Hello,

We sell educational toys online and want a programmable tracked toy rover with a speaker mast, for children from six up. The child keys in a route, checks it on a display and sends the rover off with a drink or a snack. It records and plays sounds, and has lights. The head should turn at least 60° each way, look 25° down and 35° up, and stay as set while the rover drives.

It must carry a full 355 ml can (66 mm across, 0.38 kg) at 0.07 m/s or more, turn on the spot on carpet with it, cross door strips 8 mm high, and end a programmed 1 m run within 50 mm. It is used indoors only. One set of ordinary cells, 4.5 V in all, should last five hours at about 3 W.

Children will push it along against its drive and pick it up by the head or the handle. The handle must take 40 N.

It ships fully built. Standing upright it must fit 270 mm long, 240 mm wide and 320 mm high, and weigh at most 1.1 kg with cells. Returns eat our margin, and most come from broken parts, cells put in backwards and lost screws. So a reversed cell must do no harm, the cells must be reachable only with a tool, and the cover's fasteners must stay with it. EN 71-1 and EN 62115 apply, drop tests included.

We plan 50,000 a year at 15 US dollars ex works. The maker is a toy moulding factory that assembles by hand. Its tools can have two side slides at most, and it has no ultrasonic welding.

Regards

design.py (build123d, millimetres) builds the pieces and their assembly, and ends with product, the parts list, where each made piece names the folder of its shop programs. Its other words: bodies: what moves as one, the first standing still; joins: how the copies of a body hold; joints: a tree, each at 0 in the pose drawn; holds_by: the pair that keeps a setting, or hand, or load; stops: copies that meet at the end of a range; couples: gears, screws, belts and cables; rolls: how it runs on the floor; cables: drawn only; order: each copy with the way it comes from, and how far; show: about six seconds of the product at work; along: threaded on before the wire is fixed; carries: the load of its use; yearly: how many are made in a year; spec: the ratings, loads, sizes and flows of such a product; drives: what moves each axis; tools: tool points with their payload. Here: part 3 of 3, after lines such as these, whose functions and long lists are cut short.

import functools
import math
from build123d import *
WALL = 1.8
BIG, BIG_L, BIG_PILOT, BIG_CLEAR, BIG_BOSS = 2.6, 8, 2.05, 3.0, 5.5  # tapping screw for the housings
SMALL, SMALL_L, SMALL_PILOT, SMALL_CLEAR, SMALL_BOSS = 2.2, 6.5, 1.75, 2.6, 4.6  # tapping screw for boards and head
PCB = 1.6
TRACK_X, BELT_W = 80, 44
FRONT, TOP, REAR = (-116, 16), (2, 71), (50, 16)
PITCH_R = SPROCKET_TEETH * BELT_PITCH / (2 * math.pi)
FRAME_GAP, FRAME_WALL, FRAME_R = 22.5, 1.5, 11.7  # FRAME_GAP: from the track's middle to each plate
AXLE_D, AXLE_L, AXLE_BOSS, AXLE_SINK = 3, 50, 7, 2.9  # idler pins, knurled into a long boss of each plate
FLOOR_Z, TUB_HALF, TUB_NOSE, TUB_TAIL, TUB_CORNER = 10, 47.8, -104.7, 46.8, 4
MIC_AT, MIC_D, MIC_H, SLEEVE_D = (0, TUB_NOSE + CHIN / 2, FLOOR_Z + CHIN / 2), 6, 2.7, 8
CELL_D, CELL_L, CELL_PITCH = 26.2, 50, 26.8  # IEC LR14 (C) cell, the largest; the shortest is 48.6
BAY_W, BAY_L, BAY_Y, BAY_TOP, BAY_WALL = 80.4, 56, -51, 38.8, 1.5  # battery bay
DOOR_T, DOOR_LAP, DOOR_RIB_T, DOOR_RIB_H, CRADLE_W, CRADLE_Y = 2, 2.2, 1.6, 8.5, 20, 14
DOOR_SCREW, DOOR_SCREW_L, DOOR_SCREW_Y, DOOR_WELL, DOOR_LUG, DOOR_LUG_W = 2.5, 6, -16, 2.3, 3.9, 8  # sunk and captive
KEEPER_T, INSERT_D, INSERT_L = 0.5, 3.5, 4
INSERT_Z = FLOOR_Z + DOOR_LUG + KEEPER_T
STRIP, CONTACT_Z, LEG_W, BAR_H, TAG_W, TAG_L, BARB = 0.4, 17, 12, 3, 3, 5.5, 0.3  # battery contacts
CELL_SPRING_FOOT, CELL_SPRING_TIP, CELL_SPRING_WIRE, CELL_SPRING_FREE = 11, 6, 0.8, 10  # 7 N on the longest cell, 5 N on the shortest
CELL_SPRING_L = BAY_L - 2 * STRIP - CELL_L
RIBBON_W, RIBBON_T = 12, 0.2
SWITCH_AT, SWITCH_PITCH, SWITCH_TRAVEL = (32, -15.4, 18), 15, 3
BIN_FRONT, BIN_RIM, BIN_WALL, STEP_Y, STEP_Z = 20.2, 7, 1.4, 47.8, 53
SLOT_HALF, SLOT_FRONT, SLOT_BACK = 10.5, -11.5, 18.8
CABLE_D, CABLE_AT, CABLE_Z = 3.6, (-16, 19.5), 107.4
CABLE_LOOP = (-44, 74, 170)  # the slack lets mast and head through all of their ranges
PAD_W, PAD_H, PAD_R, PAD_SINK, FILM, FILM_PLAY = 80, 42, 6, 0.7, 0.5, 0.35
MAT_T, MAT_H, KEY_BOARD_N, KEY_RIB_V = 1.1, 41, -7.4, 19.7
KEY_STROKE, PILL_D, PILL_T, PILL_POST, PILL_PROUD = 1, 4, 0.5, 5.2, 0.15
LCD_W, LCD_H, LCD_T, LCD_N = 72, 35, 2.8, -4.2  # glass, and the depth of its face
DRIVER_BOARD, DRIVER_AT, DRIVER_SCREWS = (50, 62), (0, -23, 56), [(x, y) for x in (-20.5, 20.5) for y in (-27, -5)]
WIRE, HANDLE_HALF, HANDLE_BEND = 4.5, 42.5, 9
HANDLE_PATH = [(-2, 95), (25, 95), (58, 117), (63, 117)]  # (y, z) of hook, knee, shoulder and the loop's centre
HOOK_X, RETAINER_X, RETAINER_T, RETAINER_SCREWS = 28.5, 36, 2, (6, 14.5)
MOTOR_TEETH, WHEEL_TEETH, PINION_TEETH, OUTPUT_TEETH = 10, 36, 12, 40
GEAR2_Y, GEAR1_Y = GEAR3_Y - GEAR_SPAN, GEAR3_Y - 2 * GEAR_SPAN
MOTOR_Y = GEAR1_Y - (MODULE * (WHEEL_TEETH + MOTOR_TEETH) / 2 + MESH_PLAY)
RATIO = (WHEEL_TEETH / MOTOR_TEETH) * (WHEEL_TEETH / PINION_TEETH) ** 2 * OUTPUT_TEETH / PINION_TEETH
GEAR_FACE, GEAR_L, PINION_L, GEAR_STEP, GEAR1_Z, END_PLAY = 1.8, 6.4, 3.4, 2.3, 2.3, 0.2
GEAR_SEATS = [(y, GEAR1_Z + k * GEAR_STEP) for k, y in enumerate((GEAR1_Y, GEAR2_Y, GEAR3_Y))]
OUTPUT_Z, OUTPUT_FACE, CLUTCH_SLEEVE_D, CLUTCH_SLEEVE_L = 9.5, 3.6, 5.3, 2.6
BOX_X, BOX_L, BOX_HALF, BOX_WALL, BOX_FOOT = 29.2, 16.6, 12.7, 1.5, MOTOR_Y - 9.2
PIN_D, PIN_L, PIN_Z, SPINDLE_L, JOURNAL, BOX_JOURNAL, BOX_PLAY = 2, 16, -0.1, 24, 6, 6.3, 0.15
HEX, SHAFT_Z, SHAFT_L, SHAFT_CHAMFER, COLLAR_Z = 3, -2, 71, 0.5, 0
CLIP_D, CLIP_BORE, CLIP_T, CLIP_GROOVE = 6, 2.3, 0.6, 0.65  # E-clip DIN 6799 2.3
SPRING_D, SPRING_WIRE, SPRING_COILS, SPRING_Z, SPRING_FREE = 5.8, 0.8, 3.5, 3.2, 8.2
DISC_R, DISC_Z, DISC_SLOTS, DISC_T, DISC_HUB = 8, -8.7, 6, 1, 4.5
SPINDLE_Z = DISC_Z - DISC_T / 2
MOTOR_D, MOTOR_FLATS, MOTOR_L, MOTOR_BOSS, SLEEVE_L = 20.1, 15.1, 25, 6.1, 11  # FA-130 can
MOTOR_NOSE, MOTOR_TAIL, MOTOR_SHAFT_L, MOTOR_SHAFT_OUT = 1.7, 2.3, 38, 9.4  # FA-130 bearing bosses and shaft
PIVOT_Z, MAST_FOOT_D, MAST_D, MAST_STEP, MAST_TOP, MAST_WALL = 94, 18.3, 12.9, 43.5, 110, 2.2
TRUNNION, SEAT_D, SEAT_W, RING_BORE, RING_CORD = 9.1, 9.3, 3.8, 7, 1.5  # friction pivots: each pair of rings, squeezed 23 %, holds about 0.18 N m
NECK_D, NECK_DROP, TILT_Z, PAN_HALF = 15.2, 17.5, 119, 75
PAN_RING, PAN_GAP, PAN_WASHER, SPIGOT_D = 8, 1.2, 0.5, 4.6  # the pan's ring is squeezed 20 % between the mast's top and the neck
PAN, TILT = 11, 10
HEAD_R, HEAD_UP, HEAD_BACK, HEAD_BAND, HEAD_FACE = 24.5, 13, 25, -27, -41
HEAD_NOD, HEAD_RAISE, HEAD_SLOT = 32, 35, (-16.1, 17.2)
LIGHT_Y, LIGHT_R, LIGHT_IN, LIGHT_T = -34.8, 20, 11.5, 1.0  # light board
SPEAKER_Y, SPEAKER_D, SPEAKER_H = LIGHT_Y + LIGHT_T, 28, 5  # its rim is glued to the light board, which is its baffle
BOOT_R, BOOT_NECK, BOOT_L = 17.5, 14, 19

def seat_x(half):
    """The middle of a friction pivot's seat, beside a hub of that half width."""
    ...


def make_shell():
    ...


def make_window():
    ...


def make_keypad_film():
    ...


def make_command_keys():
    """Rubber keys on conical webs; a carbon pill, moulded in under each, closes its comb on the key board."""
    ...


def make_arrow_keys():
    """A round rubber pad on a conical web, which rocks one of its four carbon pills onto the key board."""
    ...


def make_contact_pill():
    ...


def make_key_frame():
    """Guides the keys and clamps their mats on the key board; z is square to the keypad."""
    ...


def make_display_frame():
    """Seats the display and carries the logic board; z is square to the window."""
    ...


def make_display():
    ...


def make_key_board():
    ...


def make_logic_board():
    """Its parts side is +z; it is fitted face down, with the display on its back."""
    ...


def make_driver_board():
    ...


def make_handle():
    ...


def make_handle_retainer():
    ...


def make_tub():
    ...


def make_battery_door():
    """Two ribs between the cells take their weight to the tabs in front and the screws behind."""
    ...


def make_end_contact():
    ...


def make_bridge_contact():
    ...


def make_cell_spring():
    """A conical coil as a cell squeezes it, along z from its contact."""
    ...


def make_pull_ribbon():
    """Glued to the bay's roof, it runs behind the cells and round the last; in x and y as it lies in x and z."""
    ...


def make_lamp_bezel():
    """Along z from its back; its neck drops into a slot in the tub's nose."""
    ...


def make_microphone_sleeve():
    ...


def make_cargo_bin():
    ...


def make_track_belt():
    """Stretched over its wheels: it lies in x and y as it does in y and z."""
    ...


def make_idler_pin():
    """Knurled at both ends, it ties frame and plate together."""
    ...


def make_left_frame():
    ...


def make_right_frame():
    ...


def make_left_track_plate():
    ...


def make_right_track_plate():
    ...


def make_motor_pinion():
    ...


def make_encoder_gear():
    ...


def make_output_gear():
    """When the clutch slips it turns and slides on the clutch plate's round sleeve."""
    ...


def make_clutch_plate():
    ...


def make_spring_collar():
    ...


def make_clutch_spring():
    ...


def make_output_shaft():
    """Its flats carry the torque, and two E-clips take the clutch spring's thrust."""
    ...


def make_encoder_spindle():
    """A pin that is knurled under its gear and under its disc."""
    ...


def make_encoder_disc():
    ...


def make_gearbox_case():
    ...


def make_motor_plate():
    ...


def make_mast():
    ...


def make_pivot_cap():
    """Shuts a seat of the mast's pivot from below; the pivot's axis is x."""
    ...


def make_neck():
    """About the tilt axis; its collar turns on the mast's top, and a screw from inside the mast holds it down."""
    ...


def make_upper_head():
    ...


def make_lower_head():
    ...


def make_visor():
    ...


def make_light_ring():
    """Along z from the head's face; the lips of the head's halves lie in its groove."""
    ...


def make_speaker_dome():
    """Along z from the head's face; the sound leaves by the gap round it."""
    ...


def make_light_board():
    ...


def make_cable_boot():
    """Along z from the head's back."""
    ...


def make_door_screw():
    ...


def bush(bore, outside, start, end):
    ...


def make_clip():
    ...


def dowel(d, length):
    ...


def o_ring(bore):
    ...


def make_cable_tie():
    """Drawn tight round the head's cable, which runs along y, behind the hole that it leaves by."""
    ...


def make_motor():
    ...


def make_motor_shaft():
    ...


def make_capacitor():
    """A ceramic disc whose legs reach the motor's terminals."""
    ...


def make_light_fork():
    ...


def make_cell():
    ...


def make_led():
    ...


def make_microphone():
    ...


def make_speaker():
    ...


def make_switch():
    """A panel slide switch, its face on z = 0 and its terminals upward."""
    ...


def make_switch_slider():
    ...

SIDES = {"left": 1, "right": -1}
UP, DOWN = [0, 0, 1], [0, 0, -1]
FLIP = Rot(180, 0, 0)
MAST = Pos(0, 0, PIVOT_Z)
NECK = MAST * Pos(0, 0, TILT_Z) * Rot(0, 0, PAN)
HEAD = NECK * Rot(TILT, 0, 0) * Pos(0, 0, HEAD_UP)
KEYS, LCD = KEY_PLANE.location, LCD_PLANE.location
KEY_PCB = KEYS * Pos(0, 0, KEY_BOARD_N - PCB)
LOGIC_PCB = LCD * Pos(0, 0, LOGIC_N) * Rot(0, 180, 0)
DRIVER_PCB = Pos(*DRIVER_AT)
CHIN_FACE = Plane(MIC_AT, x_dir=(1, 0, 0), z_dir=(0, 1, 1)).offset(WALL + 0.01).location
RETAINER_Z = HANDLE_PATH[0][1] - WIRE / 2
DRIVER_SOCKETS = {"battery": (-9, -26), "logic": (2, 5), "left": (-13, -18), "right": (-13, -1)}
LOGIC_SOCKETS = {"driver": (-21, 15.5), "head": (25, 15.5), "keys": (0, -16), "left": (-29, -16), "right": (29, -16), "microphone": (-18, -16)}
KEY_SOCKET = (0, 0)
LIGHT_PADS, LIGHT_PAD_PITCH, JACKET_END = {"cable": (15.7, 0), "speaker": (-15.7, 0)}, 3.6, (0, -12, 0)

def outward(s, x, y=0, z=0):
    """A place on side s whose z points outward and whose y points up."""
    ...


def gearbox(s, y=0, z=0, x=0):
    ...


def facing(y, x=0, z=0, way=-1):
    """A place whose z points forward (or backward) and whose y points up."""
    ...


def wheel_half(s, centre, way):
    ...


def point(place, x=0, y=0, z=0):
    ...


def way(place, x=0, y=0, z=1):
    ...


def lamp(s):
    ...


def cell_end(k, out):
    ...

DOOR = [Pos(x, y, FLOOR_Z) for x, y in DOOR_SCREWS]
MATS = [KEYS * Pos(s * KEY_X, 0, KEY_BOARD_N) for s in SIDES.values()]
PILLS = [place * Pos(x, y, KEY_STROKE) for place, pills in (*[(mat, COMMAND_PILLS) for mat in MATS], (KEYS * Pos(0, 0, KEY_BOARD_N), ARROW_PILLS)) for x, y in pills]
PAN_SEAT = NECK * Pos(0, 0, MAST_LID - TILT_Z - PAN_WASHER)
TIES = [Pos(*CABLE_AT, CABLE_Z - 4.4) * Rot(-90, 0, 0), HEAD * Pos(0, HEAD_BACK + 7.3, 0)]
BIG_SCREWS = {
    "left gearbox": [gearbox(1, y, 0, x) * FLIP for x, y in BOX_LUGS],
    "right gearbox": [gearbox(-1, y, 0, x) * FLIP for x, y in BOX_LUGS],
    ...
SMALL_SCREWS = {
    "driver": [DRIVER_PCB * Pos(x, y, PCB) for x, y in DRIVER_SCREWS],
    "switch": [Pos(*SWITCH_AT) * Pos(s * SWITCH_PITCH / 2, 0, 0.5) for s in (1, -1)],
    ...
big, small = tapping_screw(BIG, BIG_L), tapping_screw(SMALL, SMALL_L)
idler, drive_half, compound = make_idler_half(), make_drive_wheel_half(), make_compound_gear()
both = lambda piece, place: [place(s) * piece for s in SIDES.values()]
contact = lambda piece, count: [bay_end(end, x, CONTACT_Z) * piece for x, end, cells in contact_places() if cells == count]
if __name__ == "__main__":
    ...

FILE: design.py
    assembly = Compound(children=[
        Location() * make_tub(),  # Tub-1
        Location() * make_shell(),  # Shell-1
        Location() * make_cargo_bin(),  # Cargo bin-1
        Location() * make_handle(),  # Handle-1
        *both(make_handle_retainer(), lambda s: Pos(s * RETAINER_X, 0, RETAINER_Z)),  # Handle retainer
        Location() * make_window(),  # Display window-1
        KEYS * Pos(0, 0, -PAD_SINK) * make_keypad_film(),  # Keypad film-1
        *[place * make_command_keys() for place in MATS],  # Command keys
        KEYS * Pos(0, 0, KEY_BOARD_N) * make_arrow_keys(),  # Arrow keys-1
        *[place * make_contact_pill() for place in PILLS],  # Contact pill
        KEY_PCB * make_key_board(),  # Key board-1
        LOGIC_PCB * make_logic_board(),  # Logic board-1
        KEYS * make_key_frame(),  # Key frame-1
        LCD * make_display_frame(),  # Display frame-1
        LCD * Pos(0, 0, LCD_N - LCD_T) * make_display(),  # Display-1
        DRIVER_PCB * make_driver_board(),  # Driver board-1
        *both(make_light_fork(), lambda s: Pos(s * (BOX_X + DISC_Z), TOP[0], DRIVER_AT[2]) * FLIP),  # Encoder fork
        *both(make_lamp_bezel(), lamp),  # Headlight bezel
        *both(make_led(), lambda s: lamp(s) * Pos(0, 0, -1)),  # Headlight LED
        CHIN_FACE * make_microphone_sleeve(),  # Microphone sleeve-1
        CHIN_FACE * Pos(0, 0, 0.9) * make_microphone(),  # Microphone-1
        Pos(*SWITCH_AT) * make_switch(),  # Power switch-1
        Pos(*SWITCH_AT) * Pos(SWITCH_TRAVEL / 2, 0, 0) * make_switch_slider(),  # Power switch slider-1
        *contact(make_end_contact(), 1),  # End contact
        *contact(make_bridge_contact(), 2),  # Bridge contact
        *[cell_end(k, STRIP) * make_cell_spring() for k in (-1, 0, 1)],  # Cell spring
        *[cell_end(k, STRIP + CELL_SPRING_L) * make_cell() for k in (-1, 0, 1)],  # Cell
        facing(BAY_Y) * make_pull_ribbon(),  # Pull ribbon-1
        Pos(0, 0, FLOOR_Z) * make_battery_door(),  # Battery door-1
        *[place * Pos(0, 0, DOOR_WELL) * FLIP * make_door_screw() for place in DOOR],  # Door screw
        *[place * Pos(0, 0, DOOR_LUG) * bush(DOOR_SCREW, 5.5, 0, KEEPER_T) for place in DOOR],  # Door screw keeper
        *[place * Pos(0, 0, INSERT_Z - FLOOR_Z) * FLIP * bush(DOOR_SCREW, INSERT_D, -INSERT_L, 0) for place in DOOR],  # Door insert
        *both(make_gearbox_case(), gearbox),  # Gearbox case
        *both(make_motor_plate(), gearbox),  # Motor plate
        *both(make_motor(), lambda s: gearbox(s, MOTOR_Y)),  # Motor
        *both(make_motor_shaft(), lambda s: gearbox(s, MOTOR_Y, MOTOR_SHAFT_OUT - MOTOR_SHAFT_L)),  # Motor shaft
        *both(make_capacitor(), lambda s: gearbox(s, MOTOR_Y + MOTOR_FLATS / 2, 2.5 - MOTOR_L)),  # Suppression capacitor
        *both(make_motor_pinion(), lambda s: gearbox(s, MOTOR_Y, GEAR1_Z - END_PLAY + PINION_L) * FLIP),  # Motor pinion
        *[gearbox(s, *seat) * compound for s in SIDES.values() for seat in GEAR_SEATS[::2]],  # Compound gear
        *[gearbox(s, y, PIN_Z) * dowel(PIN_D, PIN_L) for s in SIDES.values() for y, z in GEAR_SEATS[::2]],  # Gear pin
        *both(make_encoder_gear(), lambda s: gearbox(s, *GEAR_SEATS[1])),  # Encoder gear
        *both(make_encoder_spindle(), lambda s: gearbox(s, GEAR2_Y, SPINDLE_Z)),  # Encoder spindle
        *both(make_encoder_disc(), lambda s: gearbox(s, GEAR2_Y, DISC_Z)),  # Encoder disc
        *both(make_output_gear(), lambda s: gearbox(s, 0, OUTPUT_Z)),  # Output gear
        *both(make_clutch_plate(), lambda s: gearbox(s, 0, OUTPUT_Z + OUTPUT_FACE)),  # Clutch plate
        *both(make_clutch_spring(), lambda s: gearbox(s, 0, SPRING_Z)),  # Clutch spring
        *both(make_spring_collar(), gearbox),  # Spring collar
        *both(make_output_shaft(), lambda s: gearbox(s, 0, SHAFT_Z)),  # Output shaft
        *[gearbox(s, 0, z) * make_clip() for s in SIDES.values() for z in (COLLAR_Z - CLIP_T, BOX_L)],  # Shaft clip
        outward(1, TRACK_X - FRAME_GAP) * make_left_frame(),  # Left track frame-1
        outward(1, FRAME_GAP - TRACK_X) * make_right_frame(),  # Right track frame-1
        outward(1, TRACK_X + FRAME_GAP) * make_left_track_plate(),  # Left track plate-1
        outward(1, -TRACK_X - FRAME_GAP) * make_right_track_plate(),  # Right track plate-1
        *both(make_track_belt(), lambda s: outward(1, s * TRACK_X)),  # Track belt
        *[wheel_half(s, TOP, w) * drive_half for s in SIDES.values() for w in (-1, 1)],  # Drive wheel half
        *[wheel_half(s, at, w) * idler for s in SIDES.values() for at in (FRONT, REAR) for w in (-1, 1)],  # Idler wheel half
        *[outward(s, TRACK_X - AXLE_L / 2, *at) * make_idler_pin() for s in SIDES.values() for at in (FRONT, REAR)],  # Idler pin
        MAST * make_mast(),  # Mast-1
        *both(make_pivot_cap(), lambda s: MAST * Rot(0, 0, 90 - 90 * s) * Pos(seat_x(SLOT_HALF + 0.2), 0, 0)),  # Pivot cap
        *[place * outward(s, seat_x(half)) * o_ring(RING_BORE) for place, half in ((MAST, SLOT_HALF + 0.2), (NECK, NECK_D / 2 + 0.6)) for s in SIDES.values()],  # Friction ring
        NECK * make_neck(),  # Neck-1
        MAST * Pos(0, 0, MAST_TOP + PAN_GAP / 2) * o_ring(PAN_RING),  # Pan friction ring-1
        PAN_SEAT * bush(2.7, 6, 0, PAN_WASHER),  # Pan washer-1
        HEAD * Rot(0, 180, 0) * make_lower_head(),  # Lower head-1
        HEAD * make_upper_head(),  # Upper head-1
        HEAD * make_visor(),  # Visor-1
        HEAD * facing(HEAD_FACE) * make_light_ring(),  # Light ring-1
        HEAD * facing(HEAD_FACE) * make_speaker_dome(),  # Speaker dome-1
        HEAD * facing(LIGHT_Y + LIGHT_T) * make_light_board(),  # Light board-1
        HEAD * facing(SPEAKER_Y) * make_speaker(),  # Speaker-1
        HEAD * facing(HEAD_BACK, way=1) * make_cable_boot(),  # Cable boot-1
        *[place * make_cable_tie() for place in TIES],  # Cable tie
        *[place * big for places in BIG_SCREWS.values() for place in places],  # Housing screw
        *[place * small for places in SMALL_SCREWS.values() for place in places],  # Small screw
    ])


# ---------------------------------------------------------------- product

GREY, WHITE, BLACK, NATURAL = "#808285 plastic", "#f1efea plastic", "#1b1b1c plastic", "#ece8dc plastic"
POM = "acetal (POM)"
MOTOR_NAME = "FA-130 brushed DC motor with side tags, 6 V, 12500 rpm, 3.6 mN m and 1 A stalled"
# On 4.5 V it runs straight at 7500 rpm, gives 1 mN m at 5900 rpm in a laden turn, and stalls at 2.7 mN m
MOTOR_RPM, MOTOR_TORQUE, MOTOR_STALL, EFFICIENCY = 7500, 0.001, 0.0027, 0.65
SWITCH_NAME = "panel slide switch SPDT, 3 mm travel, 30 V 2 A"


def made(name, material, finish, **more):
    return {name: {"folder": name.lower().replace(" ", "_"), "material": material, "finish": finish, **more}}


def bought(name, what, material, finish, grams):
    return {name: {"bought": what, "material": material, "finish": finish, "grams": grams}}


def copies(name, *numbers):
    return [f"{name}-{k}" for k in numbers]


def screws(group):
    """The names of a group's screws, and the step that drives them."""
    name, table = ("Housing screw", BIG_SCREWS) if group in BIG_SCREWS else ("Small screw", SMALL_SCREWS)
    first = sum(len(table[g]) for g in list(table)[:list(table).index(group)]) + 1
    return put(copies(name, *range(first, first + len(table[group]))), way(table[group][0]), MAST_TOP + 10 if group == "pan" else 30 if "plate" in group or group == "head" else 10)


def put(names, come=None, travel=30, **more):
    step = {"put": [names] if isinstance(names, str) else names, **more}
    return {**step, "from": come, "travel": travel} if come else step

def track_drive(side):
    """Bodies, joints, couples, joins and assembly steps of one side's gearbox and track."""
    s, n = SIDES[side], 1 + (side == "right")
    one = lambda name: f"{name}-{n}"
    first, third = copies("Compound gear", 2 * n - 1, 2 * n)
    pins, axles, sprocket, clips = (copies(name, 2 * n - 1, 2 * n) for name in ("Gear pin", "Idler pin", "Drive wheel half", "Shaft clip"))
    front, rear = copies("Idler wheel half", 4 * n - 3, 4 * n - 2), copies("Idler wheel half", 4 * n - 1, 4 * n)
    frame, plate = f"{side.title()} track frame-1", f"{side.title()} track plate-1"
    out, inward = [s, 0, 0], [-s, 0, 0]
    turning = {
        "drive": ([one(p) for p in ("Output shaft", "Output gear", "Clutch plate", "Clutch spring", "Spring collar")] + clips + sprocket, gearbox(s, 0, OUTPUT_Z)),
        "third gear": ([third], gearbox(s, *GEAR_SEATS[2])),
        "encoder gear": ([one("Encoder gear"), one("Encoder spindle"), one("Encoder disc")], gearbox(s, *GEAR_SEATS[1])),
        "first gear": ([first], gearbox(s, *GEAR_SEATS[0])),
        "rotor": ([one("Motor shaft"), one("Motor pinion")], gearbox(s, MOTOR_Y)),
        "front idler": (front, outward(s, TRACK_X, *FRONT)),
        "rear idler": (rear, outward(s, TRACK_X, *REAR)),
    }
    mesh = lambda follows, drive, ratio, *pair: {"follows": f"{side} {follows}", "drive": f"{side} {drive}", "ratio": -ratio, "between": list(pair)}
    return {
        "bodies": {f"{side} {name}": parts for name, (parts, at) in turning.items()},
        "joints": [{"name": f"{side} {name}", "type": "hinge", "on": "chassis", "moves": f"{side} {name}", "at": point(at), "axis": [1, 0, 0]} for name, (parts, at) in turning.items()],
        "couples": [
            mesh("third gear", "drive", OUTPUT_TEETH / PINION_TEETH, third, one("Output gear")),
            mesh("encoder gear", "third gear", WHEEL_TEETH / PINION_TEETH, one("Encoder gear"), third),
            mesh("first gear", "encoder gear", WHEEL_TEETH / PINION_TEETH, first, one("Encoder gear")),
            mesh("rotor", "first gear", WHEEL_TEETH / MOTOR_TEETH, one("Motor pinion"), first),
            *[{"follows": f"{side} {name}", "drive": f"{side} drive", "between": pair, "belt": one("Track belt")} for name, pair in (("front idler", [front[0], sprocket[0]]), ("rear idler", [rear[1], sprocket[1]]))],
        ],
        "joins": [
            *[[one(a), one(b), "press"] for a, b in (("Motor pinion", "Motor shaft"), ("Motor", "Motor plate"), ("Encoder gear", "Encoder spindle"), ("Encoder disc", "Encoder spindle"))],
            *[[axle, end, "press"] for axle in axles for end in (frame, plate)],
            [one("Headlight LED"), one("Headlight bezel"), "glue"],
            [one("Suppression capacitor"), one("Motor"), "solder"],
            [one("Encoder fork"), "Driver board-1", "solder"],
        ],
        "gearbox": [
            {"group": f"{side} output", "steps": [
                put(one("Output shaft")), put(clips[1], [0, -s, 0], 6), *[put(one(p), inward, 25) for p in ("Clutch plate", "Output gear", "Clutch spring", "Spring collar")], put(clips[0], [0, -s, 0], 6)]},
            {"group": f"{side} spindle", "steps": [put(one("Encoder spindle")), put(one("Encoder gear"), out, 15)]},
            {"group": f"{side} motor", "steps": [put(one("Motor plate")), put([one("Motor"), one("Motor shaft")], inward, 25), put(one("Motor pinion"), out, 10), put(one("Suppression capacitor"), UP, 6)]},
            {"group": f"{side} gearbox", "steps": [
                put(one("Gearbox case")), put(pins, inward, 20), put(f"@{side} output", inward, 75), put(third, inward, 20), put(f"@{side} spindle", inward, 20), put(first, inward, 20),
                put(f"@{side} motor", inward, 20), screws(f"{side} gearbox"), put(one("Encoder disc"), inward, 8)]},
            put(f"@{side} gearbox", UP, 95),
            screws(f"{side} mount"),
            {"group": f"{side} headlight", "steps": [put(one("Headlight bezel")), put(one("Headlight LED"), [0, 1, 0], 10)]},
            put(f"@{side} headlight", UP, 15),
        ],
        "track": [
            {"group": f"{side} frame", "steps": [put(frame), put(axles, out, 12)]}, put(f"@{side} frame", out, 50), screws(f"{side} frame"),
            put([sprocket[0], front[0], rear[0]], out, 55), put([sprocket[1], front[1], rear[1]], out, 30), put(plate, out, 30), screws(f"{side} plate"),
            put(one("Track belt"), in_place="wound"),  # stretched over the finished unit and run onto its wheels
        ],
        "drive": {"joint": f"{side} drive", "by": [one("Motor"), one("Motor shaft")], "rated": round(MOTOR_TORQUE * RATIO * EFFICIENCY, 2),
                  "peak": round(MOTOR_STALL * RATIO * EFFICIENCY, 2), "speed": round(MOTOR_RPM * 6 / RATIO), "brake": False},
    }


LEFT, RIGHT = track_drive("left"), track_drive("right")
sides = lambda key: LEFT[key] + RIGHT[key]
KEY_IN, LCD_IN, HEAD_TOP = way(KEYS, z=-1), way(LCD, z=-1), way(HEAD)
KEY_MATS = {"Command keys-1": copies("Contact pill", 1, 2, 3), "Command keys-2": copies("Contact pill", 4, 5, 6), "Arrow keys-1": copies("Contact pill", 7, 8, 9, 10)}
SPRUNG_CONTACTS = {"End contact-1": "Cell spring-1", "Bridge contact-1": "Cell spring-2", "Bridge contact-2": "Cell spring-3"}
RUN = 150
RUN_TURN = round(math.degrees(RUN / PITCH_R))


def lead(d, colour, first, *between, last, body="chassis"):
    """A cable on one body; first and last are (place, direction), and it runs smoothly through the places between."""
    places = [first[0], *between, last[0]]
    ways = [first[1], *[Vector(b) - Vector(a) for a, b in zip(places, places[2:])], last[1]]
    return {"d": d, "finish": colour, "through": [[body, [round(v, 2) for v in at], [round(v, 3) for v in Vector(to).normalized()]] for at, to in zip(places, ways)]}


def socket(pcb, at, pin=0, leaving=False):
    """Where a lead enters, or leaves, a plug on a board's parts side."""
    return point(pcb, at[0] + pin, at[1], PCB + 2.5), way(pcb, z=1 if leaving else -1)


def cores(count, pitch=1.25):
    return [pitch * (k - (count - 1) / 2) for k in range(count)]


def head_cable():
    """Four cores in a black jacket: out of the boot, in a loop beside the mast, and through the console to the logic board."""
    back = way(HEAD, 0, 1, 0)
    boot, hole = (point(HEAD, 0, HEAD_BACK + BOOT_L, 0), back), ((*CABLE_AT, CABLE_Z + 0.6), DOWN)
    cable = lead(CABLE_D, "black rubber", boot, CABLE_LOOP, last=hole, body="head")
    for step, body in zip(cable["through"][1:], ("mast", "chassis")):
        step[0] = body
    inside = [["head", point(HEAD, *JACKET_END), back], ["head", point(TIES[1]), back]]
    console = lead(CABLE_D, "black rubber", (point(TIES[0]), DOWN), (-16.5, 19, 88), (-19, 9, 72), (-23, -9, 71), last=socket(LOGIC_PCB, LOGIC_SOCKETS["head"]))
    return {**cable, "through": inside + cable["through"] + console["through"]}


def in_head(colour, first, *between, pad):
    """A thin lead to the back of the light board, in the head's own coordinates."""
    ahead = way(HEAD, 0, -1, 0)
    return lead(0.9, colour, (point(HEAD, *first[0]), way(HEAD, *first[1])), *[point(HEAD, *at) for at in between], last=(point(HEAD, pad[0], LIGHT_Y + LIGHT_T, pad[1]), ahead), body="head")


def side_leads(side):
    """The motor's pair, round the back of the driver board, and the headlight's pair."""
    s, leads = SIDES[side], []
    for k, colour in ((1, RED_WIRE), (-1, BLACK_WIRE)):
        tag = point(gearbox(s, MOTOR_Y + MOTOR_FLATS / 2 + 1.5, 2.5 - MOTOR_L, 4 * k * s))
        plug = socket(DRIVER_PCB, DRIVER_SOCKETS[side], k)
        x = s * (7 - 2 * k)
        leads.append(lead(1.3, colour, (tag, UP), (x, 8, 44), (x, 14, 60), (x - 3, 2, 69), (plug[0][0] + 2 + 2 * s, plug[0][1] + 9, 74 + s), last=plug))
        leg = point(lamp(s), 1.25 * k, 0, -4.5)
        leads.append(lead(0.9, colour, (leg, (0, 1, 0)), *[(s * x + 0.6 * k, y, z) for x, y, z in LAMP_LOOP], last=socket(LOGIC_PCB, LOGIC_SOCKETS[side], -0.6 * k)))
    return leads


RED_WIRE, BLACK_WIRE, GREY_WIRE = "red plastic", "black plastic", "grey plastic"
TAG_Z, SWITCH_TAG = BAY_TOP + BAY_WALL + 2, Vector(SWITCH_AT) + (0, 0, 7.5)
# Service loops: with all plugs in, the console lifts 90 mm off the tub
HARNESS_LOOP = [(4, -12, 67), (12, 1, 64), (16, 12, 58), (16, 13, 39), (16, 15.8, 36), (16, 18.6, 39), (16, 18.6, 62), (16, 16, 77), (17, 5, 81), (19, -9, 72)]
LAMP_LOOP = [(41.5, -80, 43.5), (43, -52, 43.5), (43, -26, 44), (42.5, -19, 51), (42, -26, 58), (41, -45, 53), (39.5, -64, 48), (36, -68, 53), (33, -59, 56), (30.5, -47, 61)]
MICROPHONE_LOOP = [(-3, -88, 37), (-9, -78, 45), (-11, -58, 44), (-11, -34, 44), (-5, -27.5, 45), (2, -34, 44), (5, -58, 44), (11, -66, 46), (17, -62, 52), (18, -55, 64)]

# Rails
#   4.5 V, 0.6 A running and 1.8 A at a start: three C cells, the slide switch, then on the driver board a MOSFET against reversed cells and a 1.5 A resettable fuse
#   3.3 V, 30 mA: a regulator on the logic board, for controller, memory, display and microphone; a second on the driver board, 2 mA, for the bridges' logic
# Outputs
#   left and right motor, 0.22 A running, 0.35 to 0.4 A in a laden turn and 0.6 A stalled: one TB6612 bridge each (1.2 A), a resettable fuse that holds 0.5 A
#   and trips by 1 A, a pair of 0.3 mm2 leads to a 2 A plug; the controller cuts a motor that has stalled for 1 s; no brake, the bridge shorts the motor
#   speaker, 0.23 A at its peaks: a bridge amplifier on the logic board; ring, 56 mA: a MOSFET there; both through the head cable. Headlights, 18 mA each: a second MOSFET, a pair of leads each
# Inputs
#   wheel encoders, 18 mA each: the forks stand on the driver board, and the ten-core harness takes their pulses up, and the bridges' inputs down
#   keys: carbon pills on gold combs, and an eight-core harness; on the stop key the controller puts both bridges to sleep, and the slide switch cuts everything. Microphone: a pair of leads
CABLES = [
    head_cable(),
    *[in_head(colour, (JACKET_END, (0, -1, 0)), (6, -23, z / 2), (12.3, -27.8, z), pad=(LIGHT_PADS["cable"][0], z))
      for colour, z in zip((GREY_WIRE, RED_WIRE, BLACK_WIRE, GREY_WIRE), cores(4, LIGHT_PAD_PITCH))],
    *[in_head(colour, ((1.5 * k, SPEAKER_Y + 3.6, -9), (-0.5, 1, 0)), (-7.5, -25, k - 5), (-12.5, -27.8, 1.5 * k - 1), pad=(LIGHT_PADS["speaker"][0], k * LIGHT_PAD_PITCH / 2))
      for k, colour in ((1, RED_WIRE), (-1, BLACK_WIRE))],
    lead(1.3, RED_WIRE, ((CELL_PITCH, BAY_Y - (BAY_L - STRIP) / 2, TAG_Z), (0, 1, 0)), (27, -55, 42.5), (31.5, -28, 43), (32, -18.5, 37), last=(SWITCH_TAG, DOWN)),
    lead(1.3, RED_WIRE, (SWITCH_TAG + (3, 0, 0), UP), (35.5, -18.5, 38), (33, -30, 52), (26, -42, 66), (0, -46, 69), last=socket(DRIVER_PCB, DRIVER_SOCKETS["battery"], 1)),
    lead(1.3, BLACK_WIRE, ((-CELL_PITCH, BAY_Y + (BAY_L - STRIP) / 2, TAG_Z), (-0.2, -0.8, 0.5)), (-30, -32, 53), (-26, -42, 66), (-15, -47, 69), last=socket(DRIVER_PCB, DRIVER_SOCKETS["battery"], -1)),
    *side_leads("left"), *side_leads("right"),
    *[lead(0.9, GREY_WIRE, socket(DRIVER_PCB, DRIVER_SOCKETS["logic"], x, True), *[(at + x, y, z) for at, y, z in HARNESS_LOOP], last=socket(LOGIC_PCB, LOGIC_SOCKETS["driver"], -x)) for x in cores(10)],
    *[lead(0.9, GREY_WIRE, (point(KEY_PCB, KEY_SOCKET[0] + x, KEY_SOCKET[1], -2.5), way(KEY_PCB, z=-1)), (x, -66, 54.5), (x, -56, 61), (x, -48, 66), last=socket(LOGIC_PCB, LOGIC_SOCKETS["keys"], -x)) for x in cores(8)],
    *[lead(0.9, colour, (point(CHIN_FACE, 1.1 * k, 0, MIC_H + 1), way(CHIN_FACE)), *[(x + 0.4 * k, y, z + 0.5 * k) for x, y, z in MICROPHONE_LOOP], last=socket(LOGIC_PCB, LOGIC_SOCKETS["microphone"], -0.6 * k))
      for k, colour in ((1, RED_WIRE), (-1, BLACK_WIRE))],
]

product = {
    "name": "Programmable tracked toy rover with speaker mast",
    "yearly": 50000,
    "pieces": {
        **made("Tub", "ABS", GREY), **made("Shell", "ABS", WHITE), **made("Cargo bin", "ABS", WHITE), **made("Battery door", "ABS", GREY),
        **made("Handle", "steel C45", "chrome"), **made("Handle retainer", "steel DC01", "zinc steel"),
        **made("Display window", "acrylic", "#2f3634 clear acrylic"), **made("Display frame", "ABS", BLACK), **made("Key frame", "ABS", BLACK), **made("Keypad film", "PET", "#b9b8c2 plastic"),
        **made("Command keys", "silicone", "#ff7a26 rubber"), **made("Arrow keys", "silicone", "#77777e rubber"),
        **made("Key board", "FR4", "green"), **made("Logic board", "FR4", "green"), **made("Driver board", "FR4", "green"), **made("Light board", "FR4", "green"),
        **made("Headlight bezel", "ABS", "#2e2c2c plastic"), **made("Microphone sleeve", "rubber", "black rubber"),
        **made("End contact", "steel DC01", "nickel"), **made("Bridge contact", "steel DC01", "nickel"),
        **made("Gearbox case", "ABS", BLACK), **made("Motor plate", "ABS", BLACK),
        **made("Motor pinion", POM, NATURAL), **made("Compound gear", POM, NATURAL), **made("Encoder gear", POM, NATURAL), **made("Output gear", POM, NATURAL),
        **made("Clutch plate", POM, NATURAL), **made("Spring collar", POM, NATURAL), **made("Encoder disc", POM, BLACK),
        **made("Clutch spring", "spring steel", "steel"), **made("Output shaft", "steel C45", "zinc steel"), **made("Encoder spindle", "cold-heading steel C10C", "nickel"),
        **made("Left track frame", "ABS", GREY), **made("Right track frame", "ABS", GREY), **made("Left track plate", "ABS", GREY), **made("Right track plate", "ABS", GREY),
        **made("Track belt", "rubber", "black rubber"), **made("Drive wheel half", POM, BLACK), **made("Idler wheel half", "ABS", BLACK), **made("Idler pin", "cold-heading steel C10C", "nickel"),
        **made("Mast", "ABS", GREY), **made("Pivot cap", "ABS", GREY), **made("Neck", "ABS", GREY), **made("Lower head", "ABS", GREY), **made("Upper head", "ABS", GREY),
        **made("Visor", "ABS", WHITE), **made("Light ring", "PC", "#ff5a0f plastic"), **made("Speaker dome", "ABS", GREY), **made("Cable boot", "TPE", "black rubber"),
        **bought("Motor", MOTOR_NAME, "steel", "zinc steel", 16.4), **bought("Motor shaft", MOTOR_NAME, "steel", "steel", 0.9),
        **bought("Suppression capacitor", "ceramic suppression capacitor 100 nF 50 V", "ceramic", "#c8892b plastic", 0.1),
        **bought("Encoder fork", "slotted photo interrupter for the wheel encoder, 3 mm gap", "PC", BLACK, 0.2),
        **bought("Display", "dot-matrix LCD glass 72 x 35, chip on glass, SPI, 3.3 V, 8 pins at 2", "glass", "#39423d plastic", 17),
        **bought("Headlight LED", "LED 5 mm white 20 mA", "epoxy", "clear", 0.3),
        **bought("Microphone", "6 mm electret microphone, -42 dB, biased at 3.3 V, 0.5 mA", "aluminium", "aluminium", 0.25),
        **bought("Speaker", "28 mm mylar speaker, 8 ohm 0.5 W", "steel", "zinc steel", 5.5),
        **bought("Power switch", SWITCH_NAME, "steel", "zinc steel", 1), **bought("Power switch slider", SWITCH_NAME, "PA6", BLACK, 0.2),
        **bought("Cell", "alkaline C cell LR14, 1.5 V 7 Ah", "steel", "#b87333 paint", 67),
        **bought("Cable tie", "nylon cable tie 2.5 x 100, 80 N, closed round the 3.6 mm cable", "PA6", NATURAL, 0.1),
        **bought("Cell spring", f"conical battery spring, nickel-plated wire {CELL_SPRING_WIRE}, foot {CELL_SPRING_FOOT}, free length {CELL_SPRING_FREE}, 1.5 N/mm", "spring steel", "nickel", 0.4),
        **bought("Pull ribbon", f"woven polyester ribbon {RIBBON_W} x {RIBBON_T}, cut to length", "fabric", "#c0281e fabric", 0.15),
        **bought("Contact pill", f"conductive carbon contact pill {PILL_D} x {PILL_T} for rubber keypads, under 100 ohm", "silicone", "black rubber", 0.01),
        "Gear pin": {"bought": f"ISO2338 {PIN_D}x{PIN_L}"}, "Shaft clip": {"bought": f"DIN6799 {CLIP_BORE}"}, "Pan washer": {"bought": "ISO7089 M2.5"},
        "Friction ring": {"bought": f"ORING {RING_BORE}x{RING_CORD}"}, "Pan friction ring": {"bought": f"ORING {PAN_RING}x{RING_CORD}"},
        "Door screw": {"bought": f"ISO7045 M{DOOR_SCREW}x{DOOR_SCREW_L}"}, "Door insert": {"bought": f"INSERT M{DOOR_SCREW}x{INSERT_L}"},
        **bought("Door screw keeper", "nylon push-on retaining washer for M2.5, 5.5 x 0.5", "PA6", NATURAL, 0.01),
        "Housing screw": {"bought": f"TAPPING {BIG}x{BIG_L}"}, "Small screw": {"bought": f"TAPPING {SMALL}x{SMALL_L}"},
    },
    "bodies": {
        "chassis": ["Tub-1"],
        **LEFT["bodies"], **RIGHT["bodies"],
        "mast": ["Mast-1", "Friction ring-1", "Friction ring-2", "Pan friction ring-1"],
        "neck": ["Neck-1", "Friction ring-3", "Friction ring-4", "Pan washer-1", *screws("pan")["put"]],
        "head": ["Lower head-1", "Upper head-1", "Visor-1", "Light ring-1", "Speaker dome-1", "Light board-1", "Speaker-1", "Cable boot-1", "Cable tie-2", *screws("visor")["put"], *screws("head")["put"]],
        "slider": ["Power switch slider-1"],
    },
    "joins": [
        *sides("joins"),
        ["Display window-1", "Shell-1", "glue"], ["Keypad film-1", "Shell-1", "glue"], ["Pull ribbon-1", "Tub-1", "glue"],
        ["Speaker dome-1", "Light ring-1", "glue"], ["Light board-1", "Light ring-1", "glue"], ["Speaker-1", "Light board-1", "glue"],
        *[[pill, mat, "overmould"] for mat, pills in KEY_MATS.items() for pill in pills],
        ["Display-1", "Logic board-1", "solder"], ["Display-1", "Display frame-1", "glue"],  # double-sided tape
        *[[f"Door insert-{k}", "Tub-1", "press"] for k in (1, 2)],  # its knurl is melted in
        *[[f"Door screw keeper-{k}", f"Door screw-{k}", "press"] for k in (1, 2)],  # it grips the thread
        ["Microphone sleeve-1", "Tub-1", "glue"], ["Microphone-1", "Microphone sleeve-1", "press"],
        *[[c, "Tub-1", "press"] for c in copies("End contact", 1, 2) + copies("Bridge contact", 1, 2)],  # by their barbs
        *[[spring, contact, "solder"] for contact, spring in SPRUNG_CONTACTS.items()],
    ],
    "joints": [
        *sides("joints"),
        # Set by hand
        {"name": "mast lean", "type": "hinge", "on": "chassis", "moves": "mast", "at": point(MAST), "axis": [1, 0, 0], "range": [-30, 13], "holds_by": ["Friction ring-1", "Pivot cap-1"]},
        {"name": "head pan", "type": "hinge", "on": "mast", "moves": "neck", "at": point(MAST, z=MAST_TOP), "axis": UP, "range": [-PAN_HALF - PAN, PAN_HALF - PAN], "holds_by": ["Pan friction ring-1", "Neck-1"]},
        {"name": "head tilt", "type": "hinge", "on": "neck", "moves": "head", "at": point(NECK), "axis": way(NECK, 1, 0, 0), "range": [-HEAD_RAISE - TILT, HEAD_NOD - TILT], "holds_by": ["Friction ring-3", "Upper head-1"]},
        {"name": "power switch", "type": "slide", "on": "chassis", "moves": "slider", "at": list(SWITCH_AT), "axis": [1, 0, 0], "range": [-SWITCH_TRAVEL, 0], "holds_by": ["Power switch slider-1", "Power switch-1"]},
    ],
    "stops": [
        *[{"joint": "mast lean", "at": at, "between": ["Mast-1", "Shell-1"]} for at in (-30, 13)],
        *[{"joint": "head pan", "at": s * PAN_HALF - PAN, "between": ["Neck-1", "Mast-1"]} for s in (-1, 1)],
        *[{"joint": "head tilt", "at": at - TILT, "between": ["Lower head-1", "Neck-1"]} for at in (-HEAD_RAISE, HEAD_NOD)],
    ],
    "couples": sides("couples"),
    "drives": [LEFT["drive"], RIGHT["drive"]],
    "tools": [{"on": "Cargo bin-1", "at": [0, 62, STEP_Z + BIN_WALL], "payload_kg": 0.38}],
    "rolls": {"along": [0, -1, 0], "wheels": []},
    "carries": [{"on": ["Cargo bin-1"], "newtons": 3.8}],
    "cables": CABLES,
    "order": [
        put("Tub-1"), put(copies("Door insert", 1, 2), DOWN, 10),
        *[{"group": f"contact {k}", "steps": [put(contact), put(spring, way(cell_end(k - 2, 0)), 5)]} for k, (contact, spring) in enumerate(SPRUNG_CONTACTS.items(), 1)],
        *[put(f"@contact {k}", DOWN, 36) for k in (1, 2, 3)], put("End contact-2", DOWN, 36), put("Pull ribbon-1", DOWN, 32),
        put(["Power switch-1", "Power switch slider-1"], UP, 30), screws("switch"),
        {"group": "microphone", "steps": [put("Microphone sleeve-1"), put("Microphone-1", way(CHIN_FACE), 5)]}, put("@microphone", UP, 40),
        *sides("gearbox"),
        {"group": "driver", "steps": [put("Driver board-1"), put(copies("Encoder fork", 1, 2), DOWN, 5)]}, put("@driver", UP, 50), screws("driver"),
        put("Cargo bin-1", UP, 90), screws("bin"),
        {"group": "logic", "steps": [put("Display frame-1"), put("Logic board-1", LCD_IN, 10), screws("logic"), put("Display-1", way(LCD), 8)]},
        *[{"group": mat.lower(), "steps": [put(mat), put(pills, KEY_IN, 5)]} for mat, pills in KEY_MATS.items()],  # in the mould
        {"group": "keypad", "steps": [put("Key frame-1"), *[put(f"@{mat.lower()}", KEY_IN, 15) for mat in KEY_MATS], put("Key board-1", KEY_IN, 10), screws("keys")]},
        {"group": "neck", "steps": [put("Neck-1"), put("Friction ring-3", way(NECK, 1, 0, 0), 6), put("Friction ring-4", way(NECK, -1, 0, 0), 6)]},
        {"group": "face", "steps": [put("Light ring-1"), *[put(piece, way(HEAD, 0, 1, 0), 10) for piece in ("Speaker dome-1", "Light board-1", "Speaker-1")]]},
        {"group": "crown", "steps": [put("Upper head-1"), put("Visor-1", HEAD_TOP, 35), screws("visor")]},
        {"group": "head", "steps": [  # built and tried on the bench, with its cable and plug
            put("Lower head-1"), put("@neck", UP, 40), put("@face", HEAD_TOP), put("Cable boot-1", HEAD_TOP), put("Cable tie-2", in_place="tied"), put("@crown", HEAD_TOP, 40), screws("head")]},
        {"group": "mast", "steps": [put("Mast-1"), put("Friction ring-1", [1, 0, 0], 6), put("Friction ring-2", [-1, 0, 0], 6)]},
        {"group": "console", "steps": [
            put("Shell-1"), put("Display window-1", DOWN, 30), put("Keypad film-1", way(KEYS), 5),
            put("@keypad", KEY_IN, 15), put("@logic", DOWN, 25), screws("frames"),
            put("@mast", DOWN, 130), put(copies("Pivot cap", 1, 2), DOWN, 10), screws("caps"),
            put("Handle-1", DOWN, 30), put(copies("Handle retainer", 1, 2), DOWN, 10), screws("retainers"),
            put("Pan friction ring-1", UP), put("@head", UP, 25), put("Pan washer-1", DOWN, MAST_TOP + 10), screws("pan"), put("Cable tie-1", in_place="tied")]},
        put("@console", UP, 70), screws("shell"),
        *sides("track"),
        put(copies("Cell", 1, 2, 3), DOWN, 30),
        put(copies("Door screw keeper", 1, 2), DOWN, 10),  # each screw picks one up at the first closing, and from then on stays in the door
        put("Battery door-1", [0, 1, -0.22], 8, turn={"at": [0, BAY_Y - BAY_L / 2 - DOOR_LAP, FLOOR_Z + WALL], "axis": [1, 0, 0], "angle": -12}), put(copies("Door screw", 1, 2), DOWN, 10),
    ],
    "show": [
        {"light": True, "seconds": 0.3},
        {"move": {"roll": RUN, "left drive": RUN_TURN, "right drive": RUN_TURN}, "seconds": 1.6, "steady": True},
        {"move": {"head pan": -60, "head tilt": -22}, "seconds": 0.8},
        {"move": {"head pan": 40, "head tilt": 20, "mast lean": -28}, "seconds": 0.9},
        {"move": {"head pan": 0, "head tilt": 0, "mast lean": 0}, "seconds": 0.8},
        {"move": {"roll": 0, "left drive": 0, "right drive": 0}, "seconds": 1.6, "steady": True},
    ],
    "spec": {
        "size": [214, 240, 279],
        "grams": 890,
        "volts": 4.5, "watts": 3, "run_hours": 5, "use": "toy, indoor",
        "loads": [{"on": "Handle-1", "newtons": 40, "way": [0, 0.9, 0.44], "at": [0, HANDLE_PATH[3][0] + HANDLE_HALF, HANDLE_PATH[3][1]]}],
    },
}
